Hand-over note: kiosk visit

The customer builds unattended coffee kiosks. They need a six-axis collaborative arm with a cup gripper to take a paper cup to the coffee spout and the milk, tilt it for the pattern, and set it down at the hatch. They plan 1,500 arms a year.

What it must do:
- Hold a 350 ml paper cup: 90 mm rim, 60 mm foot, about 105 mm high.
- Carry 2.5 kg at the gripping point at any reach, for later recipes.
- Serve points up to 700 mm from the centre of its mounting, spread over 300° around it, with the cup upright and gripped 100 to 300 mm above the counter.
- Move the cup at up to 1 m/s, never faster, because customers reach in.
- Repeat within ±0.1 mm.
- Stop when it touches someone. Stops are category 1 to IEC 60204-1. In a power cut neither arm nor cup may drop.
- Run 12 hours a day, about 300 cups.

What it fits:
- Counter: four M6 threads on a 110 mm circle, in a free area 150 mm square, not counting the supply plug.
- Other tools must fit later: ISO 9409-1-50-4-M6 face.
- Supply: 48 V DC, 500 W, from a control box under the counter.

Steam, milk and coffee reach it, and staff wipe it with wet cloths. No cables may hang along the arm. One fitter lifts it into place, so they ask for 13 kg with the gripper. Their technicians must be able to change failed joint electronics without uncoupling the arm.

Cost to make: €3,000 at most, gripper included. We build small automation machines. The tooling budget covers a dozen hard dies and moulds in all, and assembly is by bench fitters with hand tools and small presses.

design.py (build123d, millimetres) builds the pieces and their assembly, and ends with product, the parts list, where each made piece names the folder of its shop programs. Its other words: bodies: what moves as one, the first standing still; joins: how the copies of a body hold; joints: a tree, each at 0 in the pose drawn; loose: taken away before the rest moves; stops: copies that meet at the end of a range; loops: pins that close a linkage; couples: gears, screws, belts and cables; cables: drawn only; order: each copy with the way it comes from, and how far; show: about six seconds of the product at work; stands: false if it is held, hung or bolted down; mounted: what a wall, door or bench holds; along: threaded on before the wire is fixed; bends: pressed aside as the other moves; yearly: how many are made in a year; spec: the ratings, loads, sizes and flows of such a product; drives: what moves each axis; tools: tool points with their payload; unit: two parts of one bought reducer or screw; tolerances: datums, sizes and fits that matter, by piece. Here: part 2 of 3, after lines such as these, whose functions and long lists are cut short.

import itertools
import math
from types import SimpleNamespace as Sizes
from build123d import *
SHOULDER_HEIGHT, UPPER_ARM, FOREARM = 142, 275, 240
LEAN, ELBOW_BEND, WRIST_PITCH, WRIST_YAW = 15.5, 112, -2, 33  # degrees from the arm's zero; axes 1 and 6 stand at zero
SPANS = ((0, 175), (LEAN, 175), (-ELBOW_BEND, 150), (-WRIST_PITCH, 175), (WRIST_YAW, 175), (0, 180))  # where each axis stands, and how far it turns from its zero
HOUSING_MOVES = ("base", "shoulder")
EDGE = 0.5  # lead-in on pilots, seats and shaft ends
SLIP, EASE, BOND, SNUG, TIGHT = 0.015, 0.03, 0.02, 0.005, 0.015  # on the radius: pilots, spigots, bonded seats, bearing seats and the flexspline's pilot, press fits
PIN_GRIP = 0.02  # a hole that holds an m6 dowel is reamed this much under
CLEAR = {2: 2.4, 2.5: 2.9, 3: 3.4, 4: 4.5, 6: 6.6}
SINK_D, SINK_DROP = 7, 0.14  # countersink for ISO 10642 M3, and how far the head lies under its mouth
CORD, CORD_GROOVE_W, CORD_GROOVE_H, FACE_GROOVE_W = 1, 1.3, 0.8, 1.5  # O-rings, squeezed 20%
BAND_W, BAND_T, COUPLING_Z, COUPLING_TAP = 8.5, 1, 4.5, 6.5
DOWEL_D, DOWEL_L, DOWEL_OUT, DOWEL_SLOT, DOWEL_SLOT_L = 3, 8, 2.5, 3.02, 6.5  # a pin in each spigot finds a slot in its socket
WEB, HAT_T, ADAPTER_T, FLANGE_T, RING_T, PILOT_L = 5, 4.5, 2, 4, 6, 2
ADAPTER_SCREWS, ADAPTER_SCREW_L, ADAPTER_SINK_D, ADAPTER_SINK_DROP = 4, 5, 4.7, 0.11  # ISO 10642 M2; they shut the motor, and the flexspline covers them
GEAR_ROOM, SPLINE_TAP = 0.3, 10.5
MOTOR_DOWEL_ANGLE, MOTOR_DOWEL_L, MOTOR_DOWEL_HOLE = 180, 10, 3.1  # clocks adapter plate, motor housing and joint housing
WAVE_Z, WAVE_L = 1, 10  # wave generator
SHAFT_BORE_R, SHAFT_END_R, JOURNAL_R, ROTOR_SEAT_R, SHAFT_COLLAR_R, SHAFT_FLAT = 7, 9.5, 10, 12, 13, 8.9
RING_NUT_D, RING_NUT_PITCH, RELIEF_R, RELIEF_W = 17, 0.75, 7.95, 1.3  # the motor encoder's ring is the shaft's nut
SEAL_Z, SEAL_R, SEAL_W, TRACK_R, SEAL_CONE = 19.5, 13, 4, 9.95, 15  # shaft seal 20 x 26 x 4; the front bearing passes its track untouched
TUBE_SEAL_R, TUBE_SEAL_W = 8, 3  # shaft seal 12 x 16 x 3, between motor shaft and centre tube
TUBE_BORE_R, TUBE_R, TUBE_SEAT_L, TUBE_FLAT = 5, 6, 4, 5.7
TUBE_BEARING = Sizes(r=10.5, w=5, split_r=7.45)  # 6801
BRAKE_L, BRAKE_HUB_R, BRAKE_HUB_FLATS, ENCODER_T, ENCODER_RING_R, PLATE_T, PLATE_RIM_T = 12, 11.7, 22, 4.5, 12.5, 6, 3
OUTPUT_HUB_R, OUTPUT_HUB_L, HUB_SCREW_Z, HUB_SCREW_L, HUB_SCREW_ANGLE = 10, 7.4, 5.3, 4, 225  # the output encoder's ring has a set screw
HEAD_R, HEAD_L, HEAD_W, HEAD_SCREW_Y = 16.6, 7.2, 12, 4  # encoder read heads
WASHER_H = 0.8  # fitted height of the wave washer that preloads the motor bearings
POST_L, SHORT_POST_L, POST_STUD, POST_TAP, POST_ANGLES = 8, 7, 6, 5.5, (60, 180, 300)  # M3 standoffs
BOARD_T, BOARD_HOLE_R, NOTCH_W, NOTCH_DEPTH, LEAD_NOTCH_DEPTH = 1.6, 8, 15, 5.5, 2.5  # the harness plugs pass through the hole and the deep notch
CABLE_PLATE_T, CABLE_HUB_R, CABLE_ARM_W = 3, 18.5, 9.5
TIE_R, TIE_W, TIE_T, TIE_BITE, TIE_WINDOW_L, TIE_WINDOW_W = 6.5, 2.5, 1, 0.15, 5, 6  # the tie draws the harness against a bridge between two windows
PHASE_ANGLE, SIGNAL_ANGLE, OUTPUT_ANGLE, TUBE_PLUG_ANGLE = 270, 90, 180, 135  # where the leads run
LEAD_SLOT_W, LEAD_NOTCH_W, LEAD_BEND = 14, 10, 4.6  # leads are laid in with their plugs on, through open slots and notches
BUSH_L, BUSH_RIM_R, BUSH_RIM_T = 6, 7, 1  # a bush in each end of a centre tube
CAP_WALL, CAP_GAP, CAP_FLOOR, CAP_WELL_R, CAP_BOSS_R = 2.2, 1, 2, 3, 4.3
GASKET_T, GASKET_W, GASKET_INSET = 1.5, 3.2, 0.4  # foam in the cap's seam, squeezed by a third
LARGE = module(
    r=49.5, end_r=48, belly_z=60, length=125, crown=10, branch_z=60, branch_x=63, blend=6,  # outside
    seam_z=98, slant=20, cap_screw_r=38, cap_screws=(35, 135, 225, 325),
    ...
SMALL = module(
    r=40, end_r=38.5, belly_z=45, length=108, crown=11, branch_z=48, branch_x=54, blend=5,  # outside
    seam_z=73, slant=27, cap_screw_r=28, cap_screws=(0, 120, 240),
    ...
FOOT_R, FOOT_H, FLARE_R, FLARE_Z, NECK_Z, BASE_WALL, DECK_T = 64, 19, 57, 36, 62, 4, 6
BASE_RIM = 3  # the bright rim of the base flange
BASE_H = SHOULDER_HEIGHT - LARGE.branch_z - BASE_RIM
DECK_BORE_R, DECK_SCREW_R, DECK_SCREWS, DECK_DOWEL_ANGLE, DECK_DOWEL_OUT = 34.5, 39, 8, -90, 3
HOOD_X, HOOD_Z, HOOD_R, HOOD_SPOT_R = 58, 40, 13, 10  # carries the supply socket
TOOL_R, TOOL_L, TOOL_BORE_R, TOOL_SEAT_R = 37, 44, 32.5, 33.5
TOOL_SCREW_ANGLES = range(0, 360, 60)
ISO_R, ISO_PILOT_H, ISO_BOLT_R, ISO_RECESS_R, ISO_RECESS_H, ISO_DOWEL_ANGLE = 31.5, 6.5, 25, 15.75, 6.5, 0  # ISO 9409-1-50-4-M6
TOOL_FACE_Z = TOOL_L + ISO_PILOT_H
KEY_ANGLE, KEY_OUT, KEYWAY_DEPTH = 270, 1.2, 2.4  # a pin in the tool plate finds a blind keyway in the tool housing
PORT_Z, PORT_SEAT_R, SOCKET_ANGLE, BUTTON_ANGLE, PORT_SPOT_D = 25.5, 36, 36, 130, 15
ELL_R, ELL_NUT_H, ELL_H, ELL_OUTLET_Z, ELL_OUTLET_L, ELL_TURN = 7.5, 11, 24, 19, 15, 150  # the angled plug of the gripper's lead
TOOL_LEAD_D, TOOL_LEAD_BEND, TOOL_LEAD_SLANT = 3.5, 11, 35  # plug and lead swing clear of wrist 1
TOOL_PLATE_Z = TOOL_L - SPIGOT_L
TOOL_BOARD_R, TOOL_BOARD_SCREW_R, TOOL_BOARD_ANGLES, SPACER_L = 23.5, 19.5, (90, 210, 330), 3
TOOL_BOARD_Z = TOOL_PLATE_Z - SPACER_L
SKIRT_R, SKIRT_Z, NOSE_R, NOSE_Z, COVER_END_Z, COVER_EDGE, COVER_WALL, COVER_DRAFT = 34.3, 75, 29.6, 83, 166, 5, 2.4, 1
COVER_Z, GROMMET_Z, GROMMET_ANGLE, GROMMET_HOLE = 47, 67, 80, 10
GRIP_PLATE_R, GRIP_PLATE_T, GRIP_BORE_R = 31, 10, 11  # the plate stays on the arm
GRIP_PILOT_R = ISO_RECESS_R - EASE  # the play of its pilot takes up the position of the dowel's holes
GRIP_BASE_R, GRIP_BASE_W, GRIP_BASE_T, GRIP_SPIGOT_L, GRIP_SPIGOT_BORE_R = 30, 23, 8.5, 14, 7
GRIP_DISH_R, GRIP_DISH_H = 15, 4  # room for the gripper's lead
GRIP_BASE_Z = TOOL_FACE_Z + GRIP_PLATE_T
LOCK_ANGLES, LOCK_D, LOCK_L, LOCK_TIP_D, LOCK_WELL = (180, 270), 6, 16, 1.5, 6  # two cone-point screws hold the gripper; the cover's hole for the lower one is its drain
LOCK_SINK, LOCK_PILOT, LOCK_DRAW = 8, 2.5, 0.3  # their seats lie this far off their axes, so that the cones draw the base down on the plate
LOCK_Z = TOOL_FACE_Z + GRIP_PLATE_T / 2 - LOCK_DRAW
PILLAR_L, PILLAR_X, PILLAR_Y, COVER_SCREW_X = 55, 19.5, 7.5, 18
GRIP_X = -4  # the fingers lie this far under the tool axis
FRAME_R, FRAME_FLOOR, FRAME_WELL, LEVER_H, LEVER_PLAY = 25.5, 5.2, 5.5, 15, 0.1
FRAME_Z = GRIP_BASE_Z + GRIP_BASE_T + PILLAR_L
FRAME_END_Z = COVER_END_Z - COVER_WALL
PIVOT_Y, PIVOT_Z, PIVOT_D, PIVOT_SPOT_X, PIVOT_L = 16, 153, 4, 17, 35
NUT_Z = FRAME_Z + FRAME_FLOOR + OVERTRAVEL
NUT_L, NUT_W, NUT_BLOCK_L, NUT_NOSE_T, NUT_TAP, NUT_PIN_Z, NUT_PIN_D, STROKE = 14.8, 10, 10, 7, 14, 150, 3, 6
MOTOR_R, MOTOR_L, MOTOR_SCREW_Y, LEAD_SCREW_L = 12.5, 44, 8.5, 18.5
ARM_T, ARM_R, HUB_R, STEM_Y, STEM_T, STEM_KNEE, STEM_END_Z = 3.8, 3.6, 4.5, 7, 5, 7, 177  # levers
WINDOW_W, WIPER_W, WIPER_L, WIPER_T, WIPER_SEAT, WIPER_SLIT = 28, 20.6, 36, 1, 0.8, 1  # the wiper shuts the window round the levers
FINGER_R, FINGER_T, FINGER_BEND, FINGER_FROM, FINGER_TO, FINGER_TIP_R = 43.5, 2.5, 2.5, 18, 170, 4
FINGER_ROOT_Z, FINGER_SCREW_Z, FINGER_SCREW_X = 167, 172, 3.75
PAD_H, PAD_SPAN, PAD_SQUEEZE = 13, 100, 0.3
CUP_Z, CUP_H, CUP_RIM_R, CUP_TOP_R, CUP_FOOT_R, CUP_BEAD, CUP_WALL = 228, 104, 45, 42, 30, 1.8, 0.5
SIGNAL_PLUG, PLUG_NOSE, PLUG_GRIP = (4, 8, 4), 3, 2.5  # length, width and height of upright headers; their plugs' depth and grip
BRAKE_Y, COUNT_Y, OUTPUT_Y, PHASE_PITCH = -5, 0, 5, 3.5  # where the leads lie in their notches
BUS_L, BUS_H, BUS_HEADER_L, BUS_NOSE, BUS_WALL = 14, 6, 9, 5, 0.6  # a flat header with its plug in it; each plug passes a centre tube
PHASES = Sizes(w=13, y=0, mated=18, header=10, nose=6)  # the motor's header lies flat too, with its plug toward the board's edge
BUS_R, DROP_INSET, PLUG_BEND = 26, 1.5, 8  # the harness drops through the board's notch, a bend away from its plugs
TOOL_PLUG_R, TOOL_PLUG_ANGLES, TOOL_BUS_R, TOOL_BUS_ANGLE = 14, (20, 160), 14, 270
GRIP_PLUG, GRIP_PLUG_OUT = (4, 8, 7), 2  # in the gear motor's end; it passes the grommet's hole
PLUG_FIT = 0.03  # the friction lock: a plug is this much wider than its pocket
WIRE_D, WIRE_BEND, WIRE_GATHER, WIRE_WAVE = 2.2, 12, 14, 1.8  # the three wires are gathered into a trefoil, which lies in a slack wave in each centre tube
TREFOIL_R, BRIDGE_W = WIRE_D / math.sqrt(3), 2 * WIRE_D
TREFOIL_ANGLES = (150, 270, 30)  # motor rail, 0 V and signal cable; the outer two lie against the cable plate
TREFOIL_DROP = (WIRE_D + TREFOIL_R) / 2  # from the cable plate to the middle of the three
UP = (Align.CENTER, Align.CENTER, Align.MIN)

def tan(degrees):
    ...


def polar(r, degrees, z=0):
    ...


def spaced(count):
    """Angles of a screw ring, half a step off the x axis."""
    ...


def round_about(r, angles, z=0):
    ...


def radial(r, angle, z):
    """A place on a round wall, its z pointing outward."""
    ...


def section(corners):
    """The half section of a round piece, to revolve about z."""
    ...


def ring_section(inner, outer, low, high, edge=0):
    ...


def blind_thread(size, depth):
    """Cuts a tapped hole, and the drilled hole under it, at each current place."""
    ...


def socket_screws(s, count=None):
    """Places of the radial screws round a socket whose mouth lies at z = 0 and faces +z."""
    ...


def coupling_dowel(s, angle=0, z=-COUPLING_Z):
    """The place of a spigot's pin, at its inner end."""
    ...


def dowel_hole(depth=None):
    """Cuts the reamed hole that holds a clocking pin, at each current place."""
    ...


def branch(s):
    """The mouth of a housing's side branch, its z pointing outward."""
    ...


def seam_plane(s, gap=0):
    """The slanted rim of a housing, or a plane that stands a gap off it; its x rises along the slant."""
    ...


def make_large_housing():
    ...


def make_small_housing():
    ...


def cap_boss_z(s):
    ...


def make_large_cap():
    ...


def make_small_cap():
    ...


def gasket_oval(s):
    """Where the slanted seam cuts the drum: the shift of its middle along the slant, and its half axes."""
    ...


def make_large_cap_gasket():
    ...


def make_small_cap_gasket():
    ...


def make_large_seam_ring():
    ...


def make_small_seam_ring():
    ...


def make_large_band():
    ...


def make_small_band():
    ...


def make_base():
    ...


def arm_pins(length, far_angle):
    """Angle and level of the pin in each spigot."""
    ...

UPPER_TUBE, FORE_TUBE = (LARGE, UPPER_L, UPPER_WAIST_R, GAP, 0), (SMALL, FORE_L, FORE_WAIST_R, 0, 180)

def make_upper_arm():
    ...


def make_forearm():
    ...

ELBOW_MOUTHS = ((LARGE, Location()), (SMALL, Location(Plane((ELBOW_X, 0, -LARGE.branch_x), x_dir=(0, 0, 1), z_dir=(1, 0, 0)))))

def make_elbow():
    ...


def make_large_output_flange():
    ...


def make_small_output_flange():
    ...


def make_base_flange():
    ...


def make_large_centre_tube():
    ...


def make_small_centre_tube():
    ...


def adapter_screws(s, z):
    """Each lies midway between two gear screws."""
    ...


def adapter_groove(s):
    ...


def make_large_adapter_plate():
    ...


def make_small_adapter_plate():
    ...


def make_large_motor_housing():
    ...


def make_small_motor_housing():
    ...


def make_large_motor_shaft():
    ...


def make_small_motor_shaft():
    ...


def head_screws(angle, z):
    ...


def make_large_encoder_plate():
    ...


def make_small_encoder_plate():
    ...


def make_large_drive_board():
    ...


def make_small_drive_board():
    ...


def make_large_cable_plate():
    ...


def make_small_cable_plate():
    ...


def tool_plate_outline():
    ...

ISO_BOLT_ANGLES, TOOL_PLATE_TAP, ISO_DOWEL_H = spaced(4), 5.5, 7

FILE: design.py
def make_tool_plate():
    with BuildPart() as plate:
        revolve(section(tool_plate_outline()))
        with Locations(*round_about(ISO_BOLT_R, ISO_BOLT_ANGLES, TOOL_FACE_Z)):
            Hole(6 / 2)
        with Locations(polar(ISO_BOLT_R, ISO_DOWEL_ANGLE, TOOL_FACE_Z)):
            Hole(6 / 2, ISO_DOWEL_H)
        with Locations(*(radial(TOOL_SEAT_R - EASE, a, TOOL_L - COUPLING_Z) for a in TOOL_SCREW_ANGLES)):
            blind_thread(3, TOOL_PLATE_TAP)
        with Locations(radial(TOOL_SEAT_R - EASE, KEY_ANGLE, TOOL_L - COUPLING_Z)):
            dowel_hole(DOWEL_L)
        with Locations(*round_about(TOOL_BOARD_SCREW_R, TOOL_BOARD_ANGLES, TOOL_PLATE_Z)):
            blind_thread(2.5, COUPLING_TAP)
    return plate.part


def make_tool_board():
    with BuildPart() as board:
        with BuildSketch():
            Circle(TOOL_BOARD_R)
            with Locations(*round_about(TOOL_BOARD_SCREW_R, [-a for a in TOOL_BOARD_ANGLES])):
                Circle(2.7 / 2, mode=Mode.SUBTRACT)
        extrude(amount=BOARD_T)
    return board.part


# ================================================================ gripper
def pillar_places(z):
    return [(x, y, z) for x in (PILLAR_X, -PILLAR_X) for y in (PILLAR_Y, -PILLAR_Y)]


def gripper_plate_outline():
    nose, pilot = TOOL_FACE_Z - ISO_RECESS_H + 0.5, GRIP_PILOT_R
    return [(GRIP_BORE_R, nose, EDGE), (pilot, nose, EDGE), (pilot, TOOL_FACE_Z), (GRIP_PLATE_R, TOOL_FACE_Z, EDGE), (GRIP_PLATE_R, GRIP_BASE_Z, EDGE), (GRIP_BORE_R, GRIP_BASE_Z, EDGE)]


def lock_places(r, z=LOCK_Z):
    return [radial(r, angle, z) for angle in LOCK_ANGLES]


def lock_seats():
    return lock_places(GRIP_BORE_R - SLIP, LOCK_Z + LOCK_DRAW)


def make_gripper_plate():
    with BuildPart() as plate:
        revolve(section(gripper_plate_outline()))
        with Locations(*round_about(ISO_BOLT_R, ISO_BOLT_ANGLES, TOOL_FACE_Z)):
            Hole(CLEAR[6] / 2)
        with Locations(polar(ISO_BOLT_R, ISO_DOWEL_ANGLE, TOOL_FACE_Z)):
            Hole((6 - PIN_GRIP) / 2)
        with Locations(*lock_places(GRIP_PLATE_R)):
            Hole(LOCK_D / 2, GRIP_PLATE_R - GRIP_BORE_R + 1)
            Hole(CLEAR[LOCK_D] / 2, LOCK_WELL)
    return plate.part


def gripper_base_outline():
    nose, top, spigot = GRIP_BASE_Z - GRIP_SPIGOT_L, GRIP_BASE_Z + GRIP_BASE_T, GRIP_BORE_R - SLIP
    return [(GRIP_SPIGOT_BORE_R, nose, EDGE), (spigot, nose, 1), (spigot, GRIP_BASE_Z), (GRIP_BASE_R, GRIP_BASE_Z, EDGE), (GRIP_BASE_R, top, EDGE),
            (GRIP_DISH_R, top, EDGE), (GRIP_DISH_R, top - GRIP_DISH_H), (GRIP_SPIGOT_BORE_R, top - GRIP_DISH_H, EDGE)]


def make_gripper_base():
    """A bar that lies between the heads of the tool bolts, on the tool's dowel; the cones of the lock screws go three turns deep into its spigot."""
    with BuildPart() as base:
        revolve(section(gripper_base_outline()))
        Box(3 * GRIP_BASE_R, GRIP_BASE_W, FRAME_Z, align=UP, mode=Mode.INTERSECT)
        with Locations(polar(ISO_BOLT_R, ISO_DOWEL_ANGLE, GRIP_BASE_Z)):
            Hole((6 + PIN_GRIP) / 2)
        with Locations(*pillar_places(GRIP_BASE_Z)):
            Hole(4 / 2)
        with Locations(*lock_seats()):
            CounterSinkHole(LOCK_PILOT / 2, LOCK_SINK / 2, GRIP_BORE_R - GRIP_SPIGOT_BORE_R + 1, 90)
    return base.part


def gripper_frame_outline():
    return [(0, FRAME_Z), (FRAME_R, FRAME_Z, EDGE), (FRAME_R, FRAME_END_Z, 2), (0, FRAME_END_Z)]


MOTOR_BOSS_D, FRAME_WELL_D, COVER_TAP = 7.2, 7.5, 7


def make_gripper_frame():
    with BuildPart() as frame:
        revolve(section(gripper_frame_outline()))
        with Locations((GRIP_X, 0, FRAME_Z + FRAME_FLOOR)):
            Box(LEVER_H + 2 * LEVER_PLAY, 3 * FRAME_R, 50, align=UP, mode=Mode.SUBTRACT)
            Hole(MOTOR_BOSS_D / 2)
            with Locations((0, MOTOR_SCREW_Y), (0, -MOTOR_SCREW_Y)):
                Hole(CLEAR[3] / 2)
        with Locations((GRIP_X, 0, FRAME_END_Z - WIPER_SEAT)):
            Box(WIPER_W + 0.4, 3 * FRAME_R, WIPER_T, align=UP, mode=Mode.SUBTRACT)
        with Locations(*pillar_places(FRAME_END_Z)):
            CounterBoreHole(CLEAR[4] / 2, FRAME_WELL_D / 2, FRAME_WELL)
        with Locations((COVER_SCREW_X, 0, FRAME_END_Z), (-COVER_SCREW_X, 0, FRAME_END_Z)):
            blind_thread(3, COVER_TAP)
        with Locations(*(Pos(PIVOT_SPOT_X, y, PIVOT_Z) * Rot(0, 90, 0) for y in (PIVOT_Y, -PIVOT_Y))):
            Cylinder(2.5, 10, align=UP, mode=Mode.SUBTRACT)
            Hole((PIVOT_D - PIN_GRIP) / 2)
    return frame.part


def cover_body(wall=0, start=COVER_Z):
    """The gripper's cover as one solid, or the room inside it."""
    skirt = lambda z: SKIRT_R - wall - (z - COVER_Z) * tan(COVER_DRAFT)
    nose = lambda z: NOSE_R - wall - (z - NOSE_Z) * tan(COVER_DRAFT)
    end, slide = COVER_END_Z - wall, wall * 0.25
    with BuildPart() as body:
        with BuildSketch(Plane.XZ) as half:
            Polygon((0, start), (skirt(start), start), (skirt(SKIRT_Z - slide), SKIRT_Z - slide), (nose(NOSE_Z - slide), NOSE_Z - slide), (nose(end), end), (0, end), align=None)
            fillet([v for v in half.vertices() if v.X > 1 and start + 1 < v.Y < end - 1], 6)
            fillet([v for v in half.vertices() if v.X > 1 and v.Y > end - 1], COVER_EDGE - wall)
        revolve()
    return body.part


def cover_openings():
    """The window for the levers and the two countersunk holes, in the cover's end."""
    with BuildPart() as steel:
        with BuildSketch(Plane.XY.offset(FRAME_END_Z)):
            with Locations((GRIP_X, 0)):
                RectangleRounded(LEVER_H + 1, WINDOW_W, 1.5)
        extrude(amount=COVER_WALL, taper=-2)
    with BuildPart() as sink:
        mouth, throat = SINK_D / 2, CLEAR[3] / 2
        revolve(section([(0, FRAME_END_Z), (throat, FRAME_END_Z), (throat, COVER_END_Z - mouth + throat), (mouth, COVER_END_Z), (0, COVER_END_Z)]))
    return [steel.part, *(sink.part.moved(Pos(x, 0)) for x in (COVER_SCREW_X, -COVER_SCREW_X))]


GROMMET_R = SKIRT_R - (GROMMET_Z - COVER_Z) * tan(COVER_DRAFT)


def make_gripper_cover():
    with BuildPart() as cover:
        add(cover_body())
        add(cover_body(COVER_WALL, COVER_Z - 1), mode=Mode.SUBTRACT)
        add(cover_openings(), mode=Mode.SUBTRACT)
        with Locations(radial(GROMMET_R, GROMMET_ANGLE, GROMMET_Z)):
            Hole(GROMMET_HOLE / 2, 4)
        with Locations(*lock_places(SKIRT_R)):
            Hole(CLEAR[LOCK_D] / 2, 4)
    return cover.part


def wiper_openings():
    """Each hugs a lever's stem; two slits, which lie over the frame, leave a flap that the stem folds aside as it opens."""
    flap, slit = LEVER_H / 2, LEVER_H / 2 + WIPER_SLIT
    inner, outer, root = STEM_Y - STEM_T + 0.1, STEM_Y - 0.1, WINDOW_W / 2
    half = [(slit, inner), (slit, root), (flap, root), (flap, outer)]
    return [[(side * x, side * y) for x, y in half + [(-x, y) for x, y in half[::-1]]] for side in (1, -1)]


def make_gripper_wiper():
    with BuildPart() as wiper:
        with BuildSketch():
            RectangleRounded(WIPER_W, WIPER_L, 2)
            for opening in wiper_openings():
                Polygon(*opening, align=None, mode=Mode.SUBTRACT)
        extrude(amount=WIPER_T)
    return wiper.part


def make_gripper_nut():
    """Stands on its rear face, on the axis of the lead screw."""
    pin = NUT_PIN_Z - NUT_Z
    with BuildPart() as nut:
        Box(NUT_L, NUT_W, NUT_BLOCK_L, align=UP)
        Box(NUT_NOSE_T, NUT_W, pin + 3.5, align=UP)
        with Locations(Pos(0, 0, pin) * Rot(0, 90, 0)):
            Hole((NUT_PIN_D - PIN_GRIP) / 2)
        blind_thread(5, NUT_TAP)
    return nut.part


# A lever lies flat about its pivot: x outward, y toward the cup.
LEVER_PIN = Vector(-PIVOT_Y, NUT_PIN_Z - PIVOT_Z)
LEVER_SLOT = (LEVER_PIN * 0.96, LEVER_PIN * 1.02)
LEVER_SLOT_W, PIVOT_BORE = NUT_PIN_D + 0.1, PIVOT_D + 0.03


def lever_sketch(arm):
    """Hub and stem of a lever, and with them the slotted arm that the nut's pin works."""
    outer, inner, knee, end = STEM_Y - PIVOT_Y, STEM_Y - STEM_T - PIVOT_Y, STEM_KNEE, STEM_END_Z - PIVOT_Z
    with BuildSketch() as lever:
        Circle(HUB_R)
        Polygon((2.5, 2.5), (outer, knee + 2), (outer, end), (inner, end), (inner, knee), (-2.5, -2), align=None)
        if arm:
            SlotCenterPoint(LEVER_SLOT[1] / 2, LEVER_SLOT[1], 2 * ARM_R)
        fillet([v for v in lever.vertices() if v.Y > end - 1], 0.5)
        fillet([v for v in lever.vertices() if outer - STEM_T - 1 < v.X < HUB_R - 0.1 and v.Y < end - 1], 2.5)
    return lever.sketch


def make_gripper_lever():
    with BuildPart() as lever:
        extrude(lever_sketch(False), LEVER_H, dir=(0, 0, 1))
        extrude(lever_sketch(True), ARM_T, dir=(0, 0, 1))
        Hole(PIVOT_BORE / 2)
        with BuildSketch():
            SlotCenterPoint((LEVER_SLOT[0] + LEVER_SLOT[1]) / 2, LEVER_SLOT[1], LEVER_SLOT_W)
        extrude(amount=ARM_T, mode=Mode.SUBTRACT)
        with Locations(*(Pos(STEM_Y - PIVOT_Y, FINGER_SCREW_Z - PIVOT_Z, LEVER_H / 2 + x) * Rot(0, 90, 0) for x in (FINGER_SCREW_X, -FINGER_SCREW_X))):
            Hole(2.5 / 2, STEM_T)
    return lever.part


def finger_lengths():
    """The flat of the tab, and the short flat between its bend and the arc."""
    mid, bend = FINGER_R + FINGER_T / 2, FINGER_BEND + FINGER_T / 2
    c, s, _ = polar(1, FINGER_FROM)
    link = (mid * s - STEM_Y - FINGER_T / 2 - bend * (1 - s)) / c
    return CUP_Z - mid * c - link * s - bend * c - FINGER_ROOT_Z, link


def make_finger():
    """Lies about the cup's axis: x outward, y away from the gripper."""
    tab, link = finger_lengths()
    root = Vector(STEM_Y + FINGER_T / 2, FINGER_ROOT_Z - CUP_Z)
    with BuildPart() as finger:
        with BuildSketch():
            with BuildLine():
                flat = Line(root, root + Vector(0, tab))
                bend = JernArc(flat @ 1, flat % 1, FINGER_BEND + FINGER_T / 2, FINGER_FROM - 90)
                run = Line(bend @ 1, bend @ 1 + (bend % 1) * link)
                arc = JernArc(run @ 1, run % 1, FINGER_R + FINGER_T / 2, FINGER_TO - FINGER_FROM)
            trace(line_width=FINGER_T)
        extrude(amount=LEVER_H / 2, both=True)
        fillet(finger.faces().sort_by_distance(arc @ 1)[0].edges().sort_by(SortBy.LENGTH)[:2], FINGER_TIP_R)
        with Locations(*(Pos(STEM_Y, FINGER_SCREW_Z - CUP_Z, x) * Rot(0, 90, 0) for x in (FINGER_SCREW_X, -FINGER_SCREW_X))):
            Hole(CLEAR[2.5] / 2, FINGER_T + 0.5)
    return finger.part


def cup_r(depth):
    """The cup's radius, so far under its rim."""
    return CUP_TOP_R - depth * (CUP_TOP_R - CUP_FOOT_R) / CUP_H


def make_finger_pad():
    """Coned like the cup, and drawn free."""
    top, bottom = (cup_r(LEVER_H / 2 - z) - PAD_SQUEEZE for z in (PAD_H / 2, -PAD_H / 2))
    with BuildPart() as pad:
        revolve(section([(bottom, -PAD_H / 2), (FINGER_R, -PAD_H / 2), (FINGER_R, PAD_H / 2), (top, PAD_H / 2)]), revolution_arc=PAD_SPAN)
    return pad.part


def make_cup():
    """A 350 ml paper cup; its rolled rim rests on z = 0."""
    with BuildPart() as cup:
        foot = cup_r(CUP_H - 5)
        revolve(section([(CUP_TOP_R, CUP_BEAD), (CUP_TOP_R, 0), (CUP_FOOT_R, -CUP_H), (CUP_FOOT_R - 1, -CUP_H), (foot - 1, 5 - CUP_H), (0, 5 - CUP_H),
                         (0, 5 + CUP_WALL - CUP_H), (foot - CUP_WALL, 5 + CUP_WALL - CUP_H), (CUP_TOP_R - CUP_WALL, 0), (CUP_TOP_R - CUP_WALL, CUP_BEAD)]))
        with Locations((0, 0, CUP_BEAD)):
            Torus(CUP_RIM_R - CUP_BEAD, CUP_BEAD)
    return cup.part


def revolved(corners):
    with BuildPart() as part:
        revolve(section(corners))
    return part.part


def plain_ring(inner, outer, low, high, edge=0):
    with BuildPart() as part:
        revolve(ring_section(inner, outer, low, high, edge))
    return part.part


def hex_socket(across, z, depth):
    with BuildSketch(Plane.XY.offset(z), mode=Mode.PRIVATE) as key:
        RegularPolygon(across / 2, 6, major_radius=False)
    extrude(key.sketch, -depth, mode=Mode.SUBTRACT)


def make_cap_screw(size, length):
    """ISO 4762."""
    head, key = {2: (3.8, 1.5), 2.5: (4.5, 2), 3: (5.5, 2.5), 4: (7, 3), 6: (10, 5)}[size]
    with BuildPart() as screw:
        revolve(section([(0, -length), (size / 2, -length, size * 0.12), (size / 2, 0), (head / 2, 0), (head / 2, size, size * 0.09), (0, size)]))
        hex_socket(key, size, size * 0.55)
    return screw.part


def make_sunk_screw(size, length):
    """ISO 10642."""
    head, key = 2.24 * size, {2: 1.3, 3: 2}[size]
    with BuildPart() as screw:
        revolve(section([(0, -length), (size / 2, -length, size * 0.1), (size / 2, (size - head) / 2), (head / 2, 0), (0, 0)]))
        hex_socket(key, 0, key * 0.65)
    return screw.part


def make_set_screw(size, length):
    """ISO 4026."""
    with BuildPart() as screw:
        revolve(section([(0, -length), (size / 2, -length, size * 0.12), (size / 2, 0), (0, 0)]))
        hex_socket(size / 2, 0, size / 2)
    return screw.part


def make_cone_screw():
    """ISO 4027."""
    with BuildPart() as screw:
        revolve(section([(0, -LOCK_L), (LOCK_D / 2, -LOCK_L, (LOCK_D - LOCK_TIP_D) / 2), (LOCK_D / 2, 0), (0, 0)]))
        hex_socket(LOCK_D / 2, 0, LOCK_D / 2)
    return screw.part


def make_dowel(d, length):
    """ISO 2338."""
    return plain_ring(0, d / 2, 0, length, d / 10)


STANDOFFS = {3: (5.5, 5), 4: (7, 8)}  # by thread: across the flats, and the depth of the female end


def make_standoff(size, length):
    across, depth = STANDOFFS[size]
    with BuildPart() as post:
        with BuildSketch():
            RegularPolygon(across / 2, 6, major_radius=False, rotation=30)
        extrude(amount=length)
        with Locations((0, 0, -POST_STUD)):
            Cylinder(size / 2, POST_STUD, align=UP)
        with Locations((0, 0, length)):
            Hole(size / 2, depth)
    return post.part


def make_wave_washer(s):
    return plain_ring(s.bearing.r - 2, s.bearing.r - 0.15, 0, WASHER_H)


def make_cable_tie():
    """Drawn tight round the cable plate's bridge and the three wires under it, a little into their insulation; z = 0 is the plate's top."""
    with BuildSketch(Plane.YZ) as held:
        with Locations((0, TIE_BITE - CABLE_PLATE_T - TREFOIL_DROP)):
            RegularPolygon(TREFOIL_R, 3, rotation=TREFOIL_ANGLES[0])
        offset(amount=WIRE_D / 2)
        Rectangle(BRIDGE_W, CABLE_PLATE_T + WIRE_D / 2 - TIE_BITE, align=(Align.CENTER, Align.MAX))
    with BuildPart() as tie:
        with BuildSketch(Plane.YZ):
            offset(held.sketch_local, TIE_T)
            add(held.sketch_local, mode=Mode.SUBTRACT)
        extrude(amount=TIE_W / 2, both=True)
        Box(4.5, BRIDGE_W, 3.5, align=UP)
    return tie.part


def make_lip_seal(shaft_r, outer, width):
    """As fitted, with its lip toward the grease at z = 0."""
    return revolved([(shaft_r + 0.5, 0), (outer + TIGHT, 0, 0.3), (outer + TIGHT, width, 0.3), (shaft_r + 0.5, width), (shaft_r, 1.2), (shaft_r, 0.7)])


def make_tube_bush():
    """Slit, so that it goes on after the harness; its flared mouth keeps the wires off the turning tube."""
    bore, shank = TUBE_BORE_R - 0.5, TUBE_BORE_R + TIGHT
    with BuildPart() as bush:
        revolve(section([(bore, -BUSH_RIM_T, 0.8), (BUSH_RIM_R, -BUSH_RIM_T), (BUSH_RIM_R, 0), (shank, 0), (shank, BUSH_L, 0.2), (bore, BUSH_L)]), revolution_arc=350)
    return bush.part


def make_harness_grip():
    """A slit rubber plug that holds the wires at the output, so that they twist only inside the tube; drawn free."""
    shank = TUBE_BORE_R + 0.1
    with BuildPart() as grip:
        revolve(section([(0, -BUSH_RIM_T), (BUSH_RIM_R, -BUSH_RIM_T), (BUSH_RIM_R, 0), (shank, 0), (shank, BUSH_L, EDGE), (0, BUSH_L)]))
        with BuildSketch():
            Circle(TREFOIL_R)
            with PolarLocations(TREFOIL_R, 3):
                Circle(WIRE_D / 2)
            Rectangle(2 * BUSH_RIM_R, 0.3, align=(Align.MIN, Align.CENTER))
        extrude(amount=BUSH_L, both=True, mode=Mode.SUBTRACT)
    return grip.part


def make_o_ring(bore):
    with BuildPart() as ring:
        Torus((bore + CORD) / 2, CORD / 2)
    return ring.part


def ball_track(bearing, r):
    return [(r, 0), (r, bearing.w / 2 - 1), (r + 1, bearing.w / 2), (r, bearing.w / 2 + 1), (r, bearing.w)]


def make_inner_ring(bore_r, bearing):
    return revolved([(bore_r, 0, 0.3), *ball_track(bearing, bearing.split_r), (bore_r, bearing.w, 0.3)])


def make_outer_ring(bearing):
    return revolved([(bearing.r, 0, 0.3), (bearing.r, bearing.w, 0.3), *ball_track(bearing, bearing.split_r + 0.05)[::-1]])


def d_bore(low, high):
    """Cuts the bore, with its flat, that goes on an end of the motor shaft."""
    with BuildSketch(Plane.XY.offset(low), mode=Mode.PRIVATE) as bore:
        Circle(SHAFT_END_R)
        with Locations((SHAFT_FLAT + 0.02 + 1, 0)):
            Rectangle(2, 10, mode=Mode.SUBTRACT)
    extrude(bore.sketch, high - low, mode=Mode.SUBTRACT)


def make_wave_generator(s):
    with BuildPart() as cam:
        top = WAVE_Z + WAVE_L
        revolve(section([(0, WAVE_Z), (s.teeth_r - 0.6, WAVE_Z, 0.3), (s.teeth_r - 0.6, s.spline_t + 0.5, 0.3), (ROTOR_SEAT_R, s.spline_t + 0.5), (ROTOR_SEAT_R, top), (0, top)]))
        d_bore(WAVE_Z, top)
        revolve(section([(0, top - 1), (SHAFT_END_R, top - 1), (SHAFT_END_R, top - 0.25), (SHAFT_END_R + 0.25, top), (0, top)]), mode=Mode.SUBTRACT)
    return cam.part


def make_flexspline(s):
    inner, outer = s.teeth_r - 0.55, s.teeth_r - 0.05
    with BuildPart() as hat:
        revolve(section([(inner, 0.5), (outer, 0.5), (outer, s.hat_z), (s.gear_r, s.hat_z), (s.gear_r, s.adapter_z, 0.3), (s.hat_r, s.adapter_z, 0.4), (s.hat_r, s.hat_z + 0.5), (inner, s.hat_z + 0.5)]))
        with Locations(*round_about(s.gear_screw_r, spaced(s.gear_screws), s.hat_z)):
            Hole(CLEAR[3] / 2)
    return hat.part


def make_circular_spline(s):
    with BuildPart() as ring:
        revolve(ring_section(s.teeth_r, s.spline_r, 0, s.spline_t, 0.3))
        with Locations(*round_about(s.spline_screw_r, spaced(s.spline_screws))):
            Hole(CLEAR[3] / 2)
    return ring.part


def raceway(s, r):
    """The vee in which the crossed rollers run."""
    mid = (s.race_z + s.hat_z) / 2
    return [(r, mid - 2), (r + 2, mid), (r, mid + 2)]


def make_roller_inner_ring(s):
    with BuildPart() as ring:
        revolve(section([(s.teeth_r + 1.2, s.spline_t), (s.race_r, s.spline_t), *raceway(s, s.race_r), (s.race_r, s.hat_z - 1), (s.teeth_r + 1.2, s.hat_z - 1)]))
        with Locations(*round_about(s.spline_screw_r, spaced(s.spline_screws), s.spline_t)):
            Hole(3 / 2, SPLINE_TAP)
    return ring.part


def make_roller_outer_ring(s):
    with BuildPart() as ring:
        r = s.race_r + 0.05
        revolve(section([(r, s.hat_z), *raceway(s, r)[::-1], (r, s.race_z), (s.gear_r, s.race_z, 0.3), (s.gear_r, s.hat_z)]))
        with Locations(*round_about(s.gear_screw_r, spaced(s.gear_screws), s.race_z)):
            Hole(CLEAR[3] / 2)
    return ring.part


def make_stator(s):
    bore, turns, stack_end = s.rotor_r + 0.5, s.stator_r - 0.7, s.stack_z + s.stack
    return revolved([(bore + 1, s.stator_z, 1), (turns, s.stator_z, 1), (turns, s.stack_z), (s.stator_r, s.stack_z), (s.stator_r, stack_end, 0.15), (turns, stack_end),
                     (turns, s.bulkhead_z - 1, 0.3), (bore + 1, s.bulkhead_z - 1, 1), (bore + 1, stack_end), (bore, stack_end), (bore, s.stack_z), (bore + 1, s.stack_z)])


def make_rotor(s):
    return plain_ring(ROTOR_SEAT_R, s.rotor_r, s.stack_z, s.stack_z + s.stack, 0.3)


def make_brake_magnet(s):
    """Magnet, springs, armature and end plate, with the gap in which the disc turns; its face bears only on the bearing's outer ring."""
    z, rim, bore, land = s.brake_z, s.brake_screw_r - 2, ROTOR_SEAT_R + 0.5, (s.bearing.r + s.bearing.split_r) / 2 + 0.2
    with BuildPart() as body:
        revolve(section([(bore, z + 0.5), (land, z), (s.brake_r, z, 0.4), (s.brake_r, z + BRAKE_L, 0.3), (bore + 0.5, z + BRAKE_L), (bore + 0.5, z + 10.6),
                         (rim, z + 10.6), (rim, z + 8.4), (bore, z + 8.4)]))
        with Locations(*round_about(s.brake_screw_r, POST_ANGLES, z)):
            Hole(CLEAR[2.5] / 2)
    return body.part


def hub_square(play=0):
    """The square with round corners on which a brake disc slides."""
    with BuildSketch() as square:
        Circle(BRAKE_HUB_R + play)
        Rectangle(BRAKE_HUB_FLATS + 2 * play, BRAKE_HUB_FLATS + 2 * play, mode=Mode.INTERSECT)
    return square.sketch


def make_brake_hub():
    """The ring nut clamps it, and with it the rear bearing's inner ring, against the shaft's shoulder."""
    with BuildPart() as hub:
        extrude(hub_square().moved(Pos(0, 0, 1)), BRAKE_L - 1)
        Cylinder(BRAKE_HUB_FLATS / 2 - 0.1, 1, align=UP)
        d_bore(0, BRAKE_L)
        revolve(section([(0, 0), (SHAFT_END_R + 0.25, 0), (SHAFT_END_R, 0.25), (SHAFT_END_R, 1.2), (0, 1.2)]), mode=Mode.SUBTRACT)
    return hub.part


def make_brake_disc(s):
    """It floats on the hub, so that the armature can clamp it to the end plate."""
    with BuildPart() as disc:
        with BuildSketch(Plane.XY.offset(s.brake_z + 8.5)):
            Circle(s.brake_screw_r - 2.6)
            add(hub_square(EASE), mode=Mode.SUBTRACT)
        extrude(amount=2)
    return disc.part


def make_motor_encoder_ring():
    """A self-locking ring nut, with two holes for a pin spanner; the brake's torque goes by the shaft's flat, not through it."""
    bore, nose = RING_NUT_D / 2, BRAKE_HUB_FLATS / 2
    with BuildPart() as ring:
        revolve(section([(bore, 0), (nose, 0), (nose, 0.6), (ENCODER_RING_R, 0.6), (ENCODER_RING_R, ENCODER_T), (bore, ENCODER_T)]))
        with Locations(*round_about((bore + ENCODER_RING_R) / 2, (0, 180), ENCODER_T)):
            Hole(2 / 2, 2.5)
    return ring.part


def make_output_encoder_ring():
    nose, track = TUBE_BEARING.split_r - 0.25, HUB_SCREW_Z - 1.9
    with BuildPart() as ring:
        revolve(section([(TUBE_R, 0, 0.3), (nose, 0), (nose, 0.6), (ENCODER_RING_R, 0.6), (ENCODER_RING_R, track), (OUTPUT_HUB_R, track),
                         (OUTPUT_HUB_R, OUTPUT_HUB_L, 0.3), (TUBE_R, OUTPUT_HUB_L)]))
        with Locations(radial(OUTPUT_HUB_R, 0, HUB_SCREW_Z)):
            Hole(2.5 / 2, OUTPUT_HUB_R - TUBE_BORE_R)
    return ring.part


def make_encoder_head():
    with BuildPart() as head:
        with Locations((HEAD_R, 0)):
            Box(HEAD_L, HEAD_W, ENCODER_T, align=UP)
            with Locations((0, HEAD_SCREW_Y), (0, -HEAD_SCREW_Y)):
                Hole(2 / 2)
    return head.part


def keyed_outline(length, width):
    """A rectangle with two corners cut off, so that a plug goes in one way only."""
    with BuildSketch() as outline:
        Rectangle(length, width)
        chamfer(outline.vertices().group_by(Axis.Y)[-1], min(length, width) / 5)
    return outline.sketch


def plug_nose(length, width):
    return keyed_outline(length - 1.2, width - 2)

def make_connector(length, width, height, pocket=0):
    """An upright header on a board, with the pocket for its plug."""
    with BuildPart() as body:
        extrude(keyed_outline(length, width), height)
        if pocket:
            extrude(plug_nose(length, width).moved(Pos(0, 0, height)), -pocket, mode=Mode.SUBTRACT)
    return body.part


def make_plug(length, width, height):
    """Stands in its header, whose foot is at z = 0."""
    top = Pos(0, 0, height)
    with BuildPart() as plug:
        extrude(plug_nose(length, width + PLUG_FIT).moved(top), -PLUG_NOSE)
        extrude(keyed_outline(length - 0.8, width - 1).moved(top), PLUG_GRIP)
    return plug.part


def make_flat_plug(kind, fit=PLUG_FIT):
    """Its wires leave along -x."""
    rear = Plane.YZ.offset(-kind.mated / 2) * Pos(kind.y, BUS_H / 2)
    with BuildPart() as plug:
        extrude(rear * keyed_outline(kind.w - 2 * BUS_WALL + fit, BUS_H - 2 * BUS_WALL), kind.mated - kind.header + kind.nose)
    return plug.part


def make_flat_header(kind):
    with BuildPart() as header:
        with Locations(((kind.mated - kind.header) / 2, kind.y)):
            Box(kind.header, kind.w, BUS_H, align=UP)
        add(make_flat_plug(kind, 0), mode=Mode.SUBTRACT)
    return header.part


def make_panel_socket(thread, inside, nut, nose_d, nose_l):
    with BuildPart() as socket:
        revolve(section([(0, -inside), (thread / 2, -inside, 0.5), (thread / 2, 0), (nut / 2, 0), (nut / 2, 2, 0.4), (nose_d / 2, 2), (nose_d / 2, 2 + nose_l, 0.4), (0, 2 + nose_l)]))
    return socket.part


def make_supply_socket():
    with BuildPart() as socket:
        add(make_panel_socket(16, 12, 19, 16, 8))
        with Locations((0, 0, 10)):
            Hole(6.2, 6)
        with Locations((0, 0, 4)):
            with PolarLocations(3.5, 6):
                Cylinder(0.75, 5, align=UP)
    return socket.part


def make_tool_plug():
    with BuildPart() as plug:
        revolve(section([(4, 2.2), (ELL_R, 2.2, 0.5), (ELL_R, ELL_NUT_H, 0.5), (ELL_R - 0.8, ELL_NUT_H), (ELL_R - 2, ELL_H, 2), (0, ELL_H), (0, 8), (4, 8)]))
        with Locations(radial(0, ELL_TURN, ELL_OUTLET_Z)):
            Cone(4.5, 2.4, ELL_OUTLET_L, align=UP)
    return plug.part


def make_button():
    return revolved([(0, -10), (6, -10, 0.5), (6, 0), (7, 0), (7, 1.6, 0.6), (5, 1.6), (5, 2.2, 0.4), (0, 2.2)])


def make_grommet():
    hole, bore = GROMMET_HOLE / 2, TOOL_LEAD_D / 2
    return revolved([(bore, -4.2), (hole + 0.8, -4.2, 0.6), (hole + 0.8, -COVER_WALL - 0.4), (hole, -COVER_WALL - 0.4), (hole, 0), (7.5, 0), (7.5, 4, 1), (4.5, 4), (3, 10), (bore, 10)])


def make_gripper_plug(fit=PLUG_FIT):
    """In the gear motor's frame; it lies on the tool's axis."""
    length, width, height = GRIP_PLUG
    with BuildPart() as plug:
        extrude(keyed_outline(length, width + fit).moved(Pos(-GRIP_X, 0, -MOTOR_L - GRIP_PLUG_OUT)), height)
    return plug.part


def make_gear_motor():
    with BuildPart() as case:
        revolve(section([(0, -MOTOR_L), (MOTOR_R - 0.3, -MOTOR_L, 0.5), (MOTOR_R - 0.3, -19), (MOTOR_R, -19), (MOTOR_R, 0, 0.3), (3.5, 0), (3.5, 2.5, 0.3), (2.55, 2.5), (2.55, -6), (0, -6)]))
        with Locations((0, MOTOR_SCREW_Y), (0, -MOTOR_SCREW_Y)):
            Hole(3 / 2, 5.5)
        add(make_gripper_plug(0), mode=Mode.SUBTRACT)
    return case.part


def make_lead_screw():
    return plain_ring(0, 5 / 2, -5.95, LEAD_SCREW_L, 0.4)


# ================================================================ where everything stands
FLIP = Rot(180, 0, 0)
J1 = Pos(0, 0, BASE_H + BASE_RIM) * Rot(0, 0, DECK_DOWEL_ANGLE)
J2 = J1 * branch(LARGE) * Rot(0, 0, LEAN)
J3 = J2 * Pos(UPPER_ARM, 0, 0) * Rot(0, 0, 180)
UPPER = J2 * branch(LARGE)
ELBOW = J3 * Rot(0, 0, 180 - ELBOW_BEND)
FORE = ELBOW * ELBOW_MOUTHS[1][1]
J4 = ELBOW * Pos(FOREARM, 0, SMALL.branch_z - LARGE.branch_x) * Rot(180, 0, 180)
J5 = J4 * Rot(0, 0, 90 - WRIST_PITCH) * branch(SMALL).inverse()
J6 = J5 * Rot(0, 0, 90 + WRIST_YAW) * branch(SMALL).inverse()
TOOL = J6 * FLIP
GRIP = TOOL * Pos(GRIP_X, 0, 0)
SIDES = (GRIP, GRIP * Rot(0, 0, 180))
FLAT = Location(Plane((0, 0, 0), x_dir=(0, 1, 0), z_dir=(1, 0, 0)))  # lays a lever, a finger or the cup into the gripper

# Each joint: its sizes, the frame of its housing, the frame of its output, and the links that carry the two.
JOINTS = [Sizes(name=name, s=s, at=at, out=out, link=link, driven=driven, rotor=f"{name} rotor") for name, s, at, out, link, driven in (
    ("base", LARGE, J1, J1, "shoulder link", "foot"),
    ("shoulder", LARGE, J2, J1 * branch(LARGE), "upper arm", "shoulder link"),
    ("elbow", LARGE, J3, ELBOW, "upper arm", "forearm"),
    ("wrist 1", SMALL, J4, J5 * branch(SMALL), "forearm", "wrist link 1"),
    ("wrist 2", SMALL, J5, J6 * branch(SMALL), "wrist link 1", "wrist link 2"),
    ("wrist 3", SMALL, J6, J6, "wrist link 2", "tool"))]

# Each socket: its sizes, its mouth and its link.
SOCKETS = {"base": (LARGE, J1 * branch(LARGE), "shoulder link"), "shoulder": (LARGE, UPPER, "upper arm"), "elbow": (LARGE, J3 * branch(LARGE), "upper arm"),
           "bend in": (LARGE, ELBOW, "forearm"), "bend out": (SMALL, FORE, "forearm"), "wrist 1": (SMALL, J4 * branch(SMALL), "forearm"),
           "wrist 2": (SMALL, J5 * branch(SMALL), "wrist link 1"), "wrist 3": (SMALL, J6 * branch(SMALL), "wrist link 2")}

# The frame in which the harness leaves each joint's output: at the joint's zero, the middle of its range, grip and tie hold the wires the same way round.
EXITS = {j.name: j.at * Rot(0, 0, TUBE_PLUG_ANGLE + (-now if j.name in HOUSING_MOVES else now)) for j, (now, _) in zip(JOINTS, SPANS)}
PLUGS = ("Motor plug", "Brake plug", "Motor encoder plug", "Output encoder plug")
BUS_HEADERS, BUS_PLUGS = ("Bus connector", "Signal connector"), ("Power plug", "Signal plug")


def bus_places(s):
    """The harness's two pairs of headers on a drive board, in the board's frame: toward the branch, and toward the centre tube."""
    return [Pos(s.board_r - DROP_INSET - PLUG_BEND - BUS_L / 2, 0, BOARD_T) * Rot(0, 0, 180), Rot(0, 0, TUBE_PLUG_ANGLE) * Pos(BUS_R, 0, BOARD_T)]


def lead_headers(s):
    """The other headers on a drive board, each beside the notch that its lead comes through."""
    motor = Rot(0, 0, PHASE_ANGLE) * Pos(s.lead_r - LEAD_BEND - PHASES.mated / 2, 0, BOARD_T) * Rot(0, 0, 180)
    signal = lambda y: Rot(0, 0, SIGNAL_ANGLE) * Pos(s.header_r, y, BOARD_T) * Rot(0, 0, 90)
    return {"Motor connector": [motor], "Brake connector": [signal(BRAKE_Y)], "Encoder connector": [signal(COUNT_Y), signal(OUTPUT_Y)]}


def module_places(j):
    """The copies of one joint module: piece name, body, and places."""
    s, at, size = j.s, j.at, "Large" if j.s is LARGE else "Small"
    ring = lambda frame, r, angles, z, turn=Location(): [frame * Rot(0, 0, a) * Pos(r, 0, z) * turn for a in angles]
    lift = lambda z, angle=0: at * Pos(0, 0, z) * Rot(0, 0, angle)
    on_board = lambda places: [lift(s.board_z) * p for p in places]
    bearings, tube_bearing = [lift(s.front_bearing_z), lift(s.rear_bearing_z)], [lift(s.plate_top - TUBE_BEARING.w)]
    fixed = {f"{size} {name}": [at] for name in ("housing", "cap", "flexspline", "roller outer ring", "adapter plate", "motor housing", "stator", "brake magnet", "encoder plate")}
    fixed |= {
        f"{size} bearing outer ring": bearings,
        f"{size} wave washer": [lift(s.front_bearing_z - WASHER_H)],
        f"{size} cap gasket": [at * Location(seam_plane(s, CAP_GAP / 2)) * Pos(gasket_oval(s)[0], 0, CAP_GAP / 2 - GASKET_T)],
        f"{size} adapter O-ring": [lift(sum(adapter_groove(s)[2:]) / 2)],
        f"{size} drive board": [lift(s.board_z)],
        f"{size} cable plate": [lift(s.cable_plate_z)],
        "Shaft seal": [lift(SEAL_Z)],
        "Motor dowel": ring(at, s.gear_screw_r, [MOTOR_DOWEL_ANGLE], s.adapter_z + 0.5),
        "Adapter screw": [at * Pos(place) * FLIP for place in adapter_screws(s, s.adapter_z + ADAPTER_SINK_DROP)],
        "Tube bearing outer ring": tube_bearing,
        "Encoder head": [lift(s.plate_z - ENCODER_T, SIGNAL_ANGLE), lift(s.plate_top, OUTPUT_ANGLE)],
        "Standoff": ring(at, s.post_r, POST_ANGLES, s.plate_top),
        "Short standoff": ring(at, s.post_r, POST_ANGLES, s.board_z + BOARD_T),
        "Cable tie": ring(at, TIE_R, [TUBE_PLUG_ANGLE], cap_boss_z(s)),
        "Gear screw": ring(at, s.gear_screw_r, spaced(s.gear_screws), s.race_z, FLIP),
        "Brake screw": ring(at, s.brake_screw_r, POST_ANGLES, s.brake_z + BRAKE_L),
        "Encoder screw": [at * p for p in head_screws(SIGNAL_ANGLE, s.plate_top)] + [at * p * FLIP for p in head_screws(OUTPUT_ANGLE, s.plate_z)],
        "Plate screw": ring(at, s.post_r, POST_ANGLES, cap_boss_z(s)),
        "Cap screw": ring(at, s.cap_screw_r, s.cap_screws, cap_boss_z(s) + CAP_FLOOR)}
    fixed |= {name: on_board(bus_places(s)) for name in BUS_HEADERS + BUS_PLUGS}
    fixed |= {name: on_board(places) for name, places in lead_headers(s).items()}
    fixed |= {name: on_board([place]) for name, place in zip(PLUGS, sum(lead_headers(s).values(), []))}
    turning = {f"{size} {name}": [at] for name in ("motor shaft", "rotor", "wave generator", "brake disc")}
    turning |= {f"{size} bearing inner ring": bearings, f"{size} brake hub": [lift(s.brake_z)], "Tube seal": [lift(WAVE_Z + EDGE)], "Motor encoder ring": [lift(s.brake_z + BRAKE_L)]}
    flange = {"base": "Base flange", "wrist 3": "Tool housing"}.get(j.name, f"{size} output flange")
    pins = {"base": [Pos(DECK_SCREW_R, 0, -BASE_RIM - DECK_DOWEL_OUT)], "wrist 3": []}.get(j.name, [coupling_dowel(s)])
    output = {name: [j.out] for name in (flange, *(f"{size} {name}" for name in ("circular spline", "roller inner ring", "seam ring")))}
    output |= {
        f"{size} centre tube": [lift(0, HUB_SCREW_ANGLE)],
        f"{size} flange O-ring": [j.out * Pos(0, 0, CORD / 2 - CORD_GROOVE_H)],
        "Dowel": [j.out * pin for pin in pins],
        "Tube bearing inner ring": tube_bearing,
        "Output encoder ring": [lift(s.hub_z, HUB_SCREW_ANGLE)],
        "Hub screw": [at * radial(TUBE_FLAT + HUB_SCREW_L, HUB_SCREW_ANGLE, s.hub_z + HUB_SCREW_Z)],
        "Tube bush": [lift(s.tube_end) * FLIP],
        "Harness grip": [EXITS[j.name] * Pos(0, 0, -WEB)],
        "Spline screw": ring(j.out, s.spline_screw_r, spaced(s.spline_screws), -WEB, FLIP)}
    return [(name, body, places) for body, group in ((j.link, fixed), (j.rotor, turning), (j.driven, output)) for name, places in group.items()]


def gripper_places():
    sunk, face = Pos(0, 0, -SINK_DROP), TOOL_BOARD_Z - BOARD_T
    lock_r = GRIP_BORE_R - SLIP - (LOCK_SINK - LOCK_TIP_D) / 2 + LOCK_DRAW + LOCK_L  # the cone bears on the flank of its seat that is toward the arm
    on_tool = {name: [TOOL] for name in ("Tool plate", "Gripper plate", "Gripper base", "Gripper frame", "Gripper cover")}
    on_tool |= {name: [TOOL * Rot(0, 0, TOOL_BUS_ANGLE) * Pos(TOOL_BUS_R, 0, face) * Rot(0, 180, 0)] for name in BUS_HEADERS + BUS_PLUGS}
    on_tool |= {
        "Flange screw": [TOOL * radial(TOOL_R, a, TOOL_L - COUPLING_Z) * sunk for a in TOOL_SCREW_ANGLES],
        "Dowel": [TOOL * radial(TOOL_SEAT_R + KEY_OUT - DOWEL_L, KEY_ANGLE, TOOL_L - COUPLING_Z)],
        "Tool socket": [TOOL * radial(PORT_SEAT_R, SOCKET_ANGLE, PORT_Z)],
        "Tool plug": [TOOL * radial(PORT_SEAT_R, SOCKET_ANGLE, PORT_Z)],
        "Button": [TOOL * radial(PORT_SEAT_R, BUTTON_ANGLE, PORT_Z)],
        "Tool board": [TOOL * Pos(0, 0, TOOL_BOARD_Z) * FLIP],
        "Spacer": [TOOL * Pos(at) for at in round_about(TOOL_BOARD_SCREW_R, TOOL_BOARD_ANGLES, TOOL_BOARD_Z)],
        "Board screw": [TOOL * Pos(at) * FLIP for at in round_about(TOOL_BOARD_SCREW_R, TOOL_BOARD_ANGLES, face)],
        "Tool connector": [TOOL * Rot(0, 0, a) * Pos(TOOL_PLUG_R, 0, face) * FLIP for a in TOOL_PLUG_ANGLES],
        "Tool dowel": [TOOL * Pos(polar(ISO_BOLT_R, ISO_DOWEL_ANGLE, TOOL_FACE_Z - 6))],
        "Tool bolt": [TOOL * Pos(at) for at in round_about(ISO_BOLT_R, ISO_BOLT_ANGLES, GRIP_BASE_Z)],
        "Lock screw": [TOOL * place for place in lock_places(lock_r)],
        "Pillar": [TOOL * Pos(at) for at in pillar_places(GRIP_BASE_Z + GRIP_BASE_T)],
        "Frame screw": [TOOL * Pos(at) for at in pillar_places(FRAME_END_Z - FRAME_WELL)],
        "Gear motor": [GRIP * Pos(0, 0, FRAME_Z)],
        "Gripper plug": [GRIP * Pos(0, 0, FRAME_Z)],
        "Motor screw": [GRIP * Pos(0, y, FRAME_Z + FRAME_FLOOR) for y in (MOTOR_SCREW_Y, -MOTOR_SCREW_Y)],
        "Pivot pin": [TOOL * Pos(PIVOT_SPOT_X - PIVOT_L, y, PIVOT_Z) * Rot(0, 90, 0) for y in (PIVOT_Y, -PIVOT_Y)],
        "Gripper wiper": [GRIP * Pos(0, 0, FRAME_END_Z - WIPER_SEAT)],
        "Cover screw": [TOOL * Pos(x, 0, COVER_END_Z) * sunk for x in (COVER_SCREW_X, -COVER_SCREW_X)],
        "Grommet": [TOOL * radial(GROMMET_R, GROMMET_ANGLE, GROMMET_Z)]}
    found = [(name, "tool", places) for name, places in on_tool.items()]
    found += [("Lead screw", "lead screw", [GRIP * Pos(0, 0, FRAME_Z)]), ("Gripper nut", "nut", [GRIP * Pos(0, 0, NUT_Z)]),
              ("Nut pin", "nut", [GRIP * Pos(-7, 0, NUT_PIN_Z) * Rot(0, 90, 0)]), ("Cup", "cup", [GRIP * Pos(LEVER_H / 2, 0, CUP_Z) * FLAT])]
    for body, side, turn in zip(("near finger", "far finger"), SIDES, (0, 180)):
        found += [("Gripper lever", body, [side * Pos(-LEVER_H / 2, PIVOT_Y, PIVOT_Z) * FLAT]),
                  ("Finger", body, [side * Pos(0, 0, CUP_Z) * FLAT]),
                  ("Finger pad", body, [GRIP * Pos(0, 0, CUP_Z) * FLAT * Rot(0, 0, turn - PAD_SPAN / 2)]),
                  ("Finger screw", body, [side * Pos(x, STEM_Y + FINGER_T, FINGER_SCREW_Z) * Rot(-90, 0, 0) for x in (FINGER_SCREW_X, -FINGER_SCREW_X)])]
    return found


COPIES = []  # every copy: its piece, its name, the unit that it belongs to, its body and its place


def enter(unit, found):
    for piece, body, places in found:
        for place in places:
            COPIES.append(Sizes(piece=piece, name=f"{piece}-{sum(c.piece == piece for c in COPIES) + 1}", unit=unit, body=body, at=place))


enter("foot", [("Base", "foot", [Location()]), ("Supply socket", "foot", [radial(HOOD_X, 180, HOOD_Z)]),
               ("Base screw", "foot", [J1 * Pos(at) * FLIP for at in round_about(DECK_SCREW_R, spaced(DECK_SCREWS), -BASE_RIM - DECK_T)])])
for joint in JOINTS:
    enter(joint.name, module_places(joint))
enter("arms", [("Upper arm", "upper arm", [UPPER]), ("Large seam ring", "upper arm", [UPPER, SOCKETS["elbow"][1]]), ("Elbow", "forearm", [ELBOW]), ("Forearm", "forearm", [FORE])])
for link, frame, (sizes, span, _, _, far_angle) in (("upper arm", UPPER, UPPER_TUBE), ("forearm", FORE, FORE_TUBE)):
    enter(link, [("Dowel", link, [frame * coupling_dowel(sizes, *pin) for pin in arm_pins(span, far_angle)])])
for key, (sizes, mouth, link) in SOCKETS.items():
    enter(f"{key} socket", [("Coupling screw", link, [mouth * p * Pos(0, 0, -SINK_DROP) for p in socket_screws(sizes)]), ("Large band" if sizes is LARGE else "Small band", link, [mouth])])
enter("gripper", gripper_places())


def placed(piece, shape):
    return [c.at * shape for c in COPIES if c.piece == piece]


if __name__ == "__main__":
    assembly = Compound(children=[
        *placed("Base", make_base()),  # Base
        *placed("Base flange", make_base_flange()),  # Base flange
        *placed("Supply socket", make_supply_socket()),  # Supply socket
        *placed("Upper arm", make_upper_arm()),  # Upper arm
        *placed("Elbow", make_elbow()),  # Elbow
        *placed("Forearm", make_forearm()),  # Forearm
        *placed("Large housing", make_large_housing()),  # Large housing
        *placed("Large cap", make_large_cap()),  # Large cap
        *placed("Large cap gasket", make_large_cap_gasket()),  # Large cap gasket
        *placed("Large seam ring", make_large_seam_ring()),  # Large seam ring
        *placed("Large band", make_large_band()),  # Large band
        *placed("Large output flange", make_large_output_flange()),  # Large output flange
        *placed("Large centre tube", make_large_centre_tube()),  # Large centre tube
        *placed("Large adapter plate", make_large_adapter_plate()),  # Large adapter plate
        *placed("Large motor housing", make_large_motor_housing()),  # Large motor housing
        *placed("Large motor shaft", make_large_motor_shaft()),  # Large motor shaft
        *placed("Large encoder plate", make_large_encoder_plate()),  # Large encoder plate
        *placed("Large drive board", make_large_drive_board()),  # Large drive board
        *placed("Large cable plate", make_large_cable_plate()),  # Large cable plate
        *placed("Large wave generator", make_wave_generator(LARGE)),  # Large wave generator
        *placed("Large flexspline", make_flexspline(LARGE)),  # Large flexspline
        *placed("Large circular spline", make_circular_spline(LARGE)),  # Large circular spline
        *placed("Large roller inner ring", make_roller_inner_ring(LARGE)),  # Large roller inner ring
        *placed("Large roller outer ring", make_roller_outer_ring(LARGE)),  # Large roller outer ring
        *placed("Large stator", make_stator(LARGE)),  # Large stator
        *placed("Large rotor", make_rotor(LARGE)),  # Large rotor
        *placed("Large brake magnet", make_brake_magnet(LARGE)),  # Large brake magnet
        *placed("Large brake disc", make_brake_disc(LARGE)),  # Large brake disc
        *placed("Large brake hub", make_brake_hub()),  # Large brake hub
        *placed("Large bearing inner ring", make_inner_ring(JOURNAL_R, LARGE.bearing)),  # Large bearing inner ring
        *placed("Large bearing outer ring", make_outer_ring(LARGE.bearing)),  # Large bearing outer ring
        *placed("Large wave washer", make_wave_washer(LARGE)),  # Large wave washer
        *placed("Large adapter O-ring", make_o_ring(2 * adapter_groove(LARGE)[0])),  # Large adapter O-ring
        *placed("Large flange O-ring", make_o_ring(2 * LARGE.cord_r - CORD)),  # Large flange O-ring
        *placed("Small housing", make_small_housing()),  # Small housing
        *placed("Small cap", make_small_cap()),  # Small cap
        *placed("Small cap gasket", make_small_cap_gasket()),  # Small cap gasket
        *placed("Small seam ring", make_small_seam_ring()),  # Small seam ring
        *placed("Small band", make_small_band()),  # Small band
        *placed("Small output flange", make_small_output_flange()),  # Small output flange
        *placed("Small centre tube", make_small_centre_tube()),  # Small centre tube
        *placed("Small adapter plate", make_small_adapter_plate()),  # Small adapter plate
        *placed("Small motor housing", make_small_motor_housing()),  # Small motor housing
        *placed("Small motor shaft", make_small_motor_shaft()),  # Small motor shaft
        *placed("Small encoder plate", make_small_encoder_plate()),  # Small encoder plate
        *placed("Small drive board", make_small_drive_board()),  # Small drive board
        *placed("Small cable plate", make_small_cable_plate()),  # Small cable plate
        *placed("Small wave generator", make_wave_generator(SMALL)),  # Small wave generator
        *placed("Small flexspline", make_flexspline(SMALL)),  # Small flexspline
        *placed("Small circular spline", make_circular_spline(SMALL)),  # Small circular spline
        *placed("Small roller inner ring", make_roller_inner_ring(SMALL)),  # Small roller inner ring
        *placed("Small roller outer ring", make_roller_outer_ring(SMALL)),  # Small roller outer ring
        *placed("Small stator", make_stator(SMALL)),  # Small stator
        *placed("Small rotor", make_rotor(SMALL)),  # Small rotor
        *placed("Small brake magnet", make_brake_magnet(SMALL)),  # Small brake magnet
        *placed("Small brake disc", make_brake_disc(SMALL)),  # Small brake disc
        *placed("Small brake hub", make_brake_hub()),  # Small brake hub
        *placed("Small bearing inner ring", make_inner_ring(JOURNAL_R, SMALL.bearing)),  # Small bearing inner ring
        *placed("Small bearing outer ring", make_outer_ring(SMALL.bearing)),  # Small bearing outer ring
        *placed("Small wave washer", make_wave_washer(SMALL)),  # Small wave washer
        *placed("Small adapter O-ring", make_o_ring(2 * adapter_groove(SMALL)[0])),  # Small adapter O-ring
        *placed("Small flange O-ring", make_o_ring(2 * SMALL.cord_r - CORD)),  # Small flange O-ring
        *placed("Shaft seal", make_lip_seal(TRACK_R, SEAL_R, SEAL_W)),  # Shaft seal
        *placed("Tube seal", make_lip_seal(TUBE_R - SNUG, TUBE_SEAL_R, TUBE_SEAL_W)),  # Tube seal
        *placed("Tube bush", make_tube_bush()),  # Tube bush
        *placed("Harness grip", make_harness_grip()),  # Harness grip
        *placed("Tube bearing inner ring", make_inner_ring(TUBE_R, TUBE_BEARING)),  # Tube bearing inner ring
        *placed("Tube bearing outer ring", make_outer_ring(TUBE_BEARING)),  # Tube bearing outer ring
        *placed("Motor encoder ring", make_motor_encoder_ring()),  # Motor encoder ring
        *placed("Output encoder ring", make_output_encoder_ring()),  # Output encoder ring
        *placed("Encoder head", make_encoder_head()),  # Encoder head
        *placed("Standoff", make_standoff(3, POST_L)),  # Standoff
        *placed("Short standoff", make_standoff(3, SHORT_POST_L)),  # Short standoff
